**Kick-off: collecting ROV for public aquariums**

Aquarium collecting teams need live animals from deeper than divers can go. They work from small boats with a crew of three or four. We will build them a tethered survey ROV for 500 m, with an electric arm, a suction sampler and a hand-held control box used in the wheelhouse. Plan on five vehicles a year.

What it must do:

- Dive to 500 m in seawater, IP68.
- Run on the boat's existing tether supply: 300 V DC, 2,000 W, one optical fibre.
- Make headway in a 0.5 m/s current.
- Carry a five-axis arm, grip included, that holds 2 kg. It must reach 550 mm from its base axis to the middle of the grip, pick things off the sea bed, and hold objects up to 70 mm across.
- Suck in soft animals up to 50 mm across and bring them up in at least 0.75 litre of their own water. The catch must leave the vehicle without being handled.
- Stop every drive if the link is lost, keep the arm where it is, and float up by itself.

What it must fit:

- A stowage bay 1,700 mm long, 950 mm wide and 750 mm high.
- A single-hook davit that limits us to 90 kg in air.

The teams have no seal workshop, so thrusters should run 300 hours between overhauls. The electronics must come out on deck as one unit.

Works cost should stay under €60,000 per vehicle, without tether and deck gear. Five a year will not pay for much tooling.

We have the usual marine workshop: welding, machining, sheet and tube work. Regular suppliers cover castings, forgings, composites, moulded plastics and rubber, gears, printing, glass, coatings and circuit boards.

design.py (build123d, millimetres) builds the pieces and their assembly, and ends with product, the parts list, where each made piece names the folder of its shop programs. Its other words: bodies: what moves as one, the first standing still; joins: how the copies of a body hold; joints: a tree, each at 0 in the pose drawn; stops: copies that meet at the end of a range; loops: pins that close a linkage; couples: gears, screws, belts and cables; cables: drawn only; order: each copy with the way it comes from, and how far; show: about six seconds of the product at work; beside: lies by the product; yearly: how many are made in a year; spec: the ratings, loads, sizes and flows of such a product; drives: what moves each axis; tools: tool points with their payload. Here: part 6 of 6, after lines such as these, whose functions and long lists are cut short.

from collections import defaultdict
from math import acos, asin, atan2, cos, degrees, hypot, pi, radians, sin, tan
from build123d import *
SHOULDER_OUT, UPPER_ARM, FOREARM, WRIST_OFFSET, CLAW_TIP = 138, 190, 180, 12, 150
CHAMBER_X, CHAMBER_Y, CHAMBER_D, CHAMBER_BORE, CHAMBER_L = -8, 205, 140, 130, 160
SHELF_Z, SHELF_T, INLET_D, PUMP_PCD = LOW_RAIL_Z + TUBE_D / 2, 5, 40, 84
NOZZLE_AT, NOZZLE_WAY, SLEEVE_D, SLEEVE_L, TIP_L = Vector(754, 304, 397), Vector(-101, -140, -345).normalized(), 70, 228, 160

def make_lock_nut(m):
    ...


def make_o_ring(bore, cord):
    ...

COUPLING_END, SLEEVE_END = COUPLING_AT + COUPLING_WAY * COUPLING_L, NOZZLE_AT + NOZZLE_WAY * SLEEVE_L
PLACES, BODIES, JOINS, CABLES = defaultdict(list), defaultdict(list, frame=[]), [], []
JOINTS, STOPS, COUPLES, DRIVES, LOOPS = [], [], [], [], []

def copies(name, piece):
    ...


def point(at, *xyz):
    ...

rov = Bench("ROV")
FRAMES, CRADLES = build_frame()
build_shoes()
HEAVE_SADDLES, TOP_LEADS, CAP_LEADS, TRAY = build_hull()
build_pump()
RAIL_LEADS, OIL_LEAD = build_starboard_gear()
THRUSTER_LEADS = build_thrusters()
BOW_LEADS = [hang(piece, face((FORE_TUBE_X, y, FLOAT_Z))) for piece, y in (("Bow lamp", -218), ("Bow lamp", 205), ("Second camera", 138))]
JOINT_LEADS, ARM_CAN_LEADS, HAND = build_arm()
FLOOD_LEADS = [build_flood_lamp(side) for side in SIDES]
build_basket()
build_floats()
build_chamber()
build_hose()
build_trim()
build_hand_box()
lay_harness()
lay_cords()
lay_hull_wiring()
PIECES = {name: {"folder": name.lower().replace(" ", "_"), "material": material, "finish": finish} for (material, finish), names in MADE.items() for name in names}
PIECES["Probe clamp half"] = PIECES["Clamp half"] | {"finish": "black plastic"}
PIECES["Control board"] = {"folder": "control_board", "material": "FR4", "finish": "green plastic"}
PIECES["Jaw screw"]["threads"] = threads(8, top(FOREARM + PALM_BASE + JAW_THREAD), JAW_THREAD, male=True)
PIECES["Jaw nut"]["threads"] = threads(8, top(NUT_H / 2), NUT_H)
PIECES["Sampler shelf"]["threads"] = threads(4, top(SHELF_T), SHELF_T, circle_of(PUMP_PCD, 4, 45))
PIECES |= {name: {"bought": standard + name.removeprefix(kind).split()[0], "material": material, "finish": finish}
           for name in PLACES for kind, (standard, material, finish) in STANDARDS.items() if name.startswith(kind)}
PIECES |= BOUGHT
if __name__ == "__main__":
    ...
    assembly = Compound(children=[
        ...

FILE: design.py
        *copies("Lock nut M4", make_lock_nut(4)),  # Lock nut M4
        *copies("Lock nut M5", make_lock_nut(5)),  # Lock nut M5
        *copies("Lock nut M6", make_lock_nut(6)),  # Lock nut M6
        *copies("Lock nut M8", make_lock_nut(8)),  # Lock nut M8
        *copies("O-ring 12.5x1.8", make_o_ring(12.5, 1.8)),  # O-ring 12.5x1.8
        *copies("O-ring 126x2", make_o_ring(126, 2)),  # O-ring 126x2
        *copies("O-ring 146x2", make_o_ring(146, 2)),  # O-ring 146x2
        *copies("O-ring 14x1.8", make_o_ring(14, 1.8)),  # O-ring 14x1.8
        *copies("O-ring 172x3.5", make_o_ring(172, 3.5)),  # O-ring 172x3.5
        *copies("O-ring 36x2", make_o_ring(36, 2)),  # O-ring 36x2
        *copies("O-ring 42x2", make_o_ring(42, 2)),  # O-ring 42x2
        *copies("O-ring 44x2", make_o_ring(44, 2)),  # O-ring 44x2
        *copies("O-ring 5.5x1.5", make_o_ring(5.5, 1.5)),  # O-ring 5.5x1.5
        *copies("O-ring 50x2", make_o_ring(50, 2)),  # O-ring 50x2
        *copies("O-ring 62x2", make_o_ring(62, 2)),  # O-ring 62x2
    ])

product = {
    "name": "Deep-sea survey ROV with manipulator and suction sampler",
    "yearly": 5,
    "pieces": PIECES,
    "bodies": BODIES,
    "joins": JOINS,
    "joints": JOINTS,
    "stops": STOPS,
    "couples": COUPLES,
    "loops": LOOPS,
    "drives": DRIVES,
    "tools": [{"on": "Palm-1", "at": point(HAND, 0, 0, CLAW_TIP - 35), "payload_kg": 2}],
    # Rails: 300 V DC 7 A (5.8 A at peak) comes down the tether from an isolated deck supply, whose contactor the stop button and the insulation monitor open.
    #   Its earth core ends on a stud of its own in the rear cap, and a strap carries it on to the hull.
    #   Each converter is fed from the tether, so a thruster fault leaves control and video up.
    #   48 V 31 A from the thrust converter feeds five 10 A brushless drivers: four thrusters, 4.2 A each and 6.2 A peak, and the pump; 26.5 A at peak.
    #   24 V 21 A from the tool converter feeds the control board, 13.7 A at peak. Each supply that leaves it has a fuse of its own: 1 A for the fibre converter
    #   with the dome's camera, and 0.5 A each for fan, sounder, second camera and depth probe.
    #   5 V 1 A feeds the logic and stays in the hull. The arm's sensors have a fused, short-circuit-proof 5 V regulator of their own, and 4.7 k in each signal.
    # Thrusters and pump: phases and Hall sensors share one lead each, from the rear cap and the aft pair of top connectors.
    #   Their five commands are pulled low on the board, and return by a wire from the thrust converter's 0 V.
    # Yaw, shoulder, elbow, wrist, jaw, camera tilt: a 3.6 A bridge each on the control board. Potentiometers go to its analogue inputs, the wrist's encoder and
    #   home switch to digital ones, and by these the controller keeps each axis in its range. The grey motor lead and the grey feedback lead are each spliced
    #   to all three oil-filled hoses in the rail junction. No brakes: the jaw screw locks itself, and so do the 3.9 degree worms with their gearmotors' drag.
    #   The jaw runs limited to 0.43 A, 0.4 N m, and stops on rubber at both ends; for 0.1 s after each reversal it has 0.64 A, 0.6 N m, to break away.
    #   The wrist runs limited to 0.32 A, 4 N m.
    # Lamps: a dimming high-side switch on the board, and a fuse for each of the four black leads. The signals of cameras, sounder and probe: the fibre converter.
    #   The board's watchdog stops all drives when the link is lost, and its leak probe calls for the deck supply to be cut.
    # Anodes: the coats are masked under each anode and ring terminal, between the keel lugs, which bond the hull to the frame, and under the mount brace,
    #   which bonds the arm's base to it. The hand has an anode of its own.
    # Oil: pumped in at the rail junction, and bled at the top screw or plug of each gear case, junction can and the wrist, and at the spindle's nose.
    "cables": CABLES,
    "order": rov.steps,
    "beside": ["Hand box-1"],
    "show": [
        {"move": {"starboard stern": 720, "port stern": -720, "starboard heave": 720, "port heave": -720, "camera tilt": -35}, "light": True, "seconds": 1},
        {"move": {"yaw": 10, "shoulder": -32, "elbow": 59, "wrist roll": -40, "jaw screw": 4300}, "seconds": 1.1},
        {"move": {"jaw screw": 300, "pump": 720}, "seconds": 0.5},
        {"move": {"yaw": 30, "shoulder": 0, "elbow": 5, "wrist roll": 50, "camera tilt": 25}, "seconds": 0.8},
        {"move": {"yaw": 77}, "seconds": 0.7},
        {"move": {"elbow": 65, "camera tilt": -30}, "seconds": 0.7},
        {"move": {"jaw screw": 4300}, "seconds": 0.5},
        {"move": {"elbow": 0, "wrist roll": 0, "jaw screw": 0, "camera tilt": 0}, "seconds": 0.7},
        {"move": {"yaw": 0}, "seconds": 0.8},
    ],
    "spec": {"grams": 79000, "volts": 300, "watts": 2000, "ip": 68,
             "flows": [{"of": "water", "bar": 0.1, "in": SLEEVE_END + NOZZLE_WAY * (TIP_L - 5), "out": (CHAMBER_X - 58, CHAMBER_Y, SHELF_Z - 20), "bore": 4}]},
}
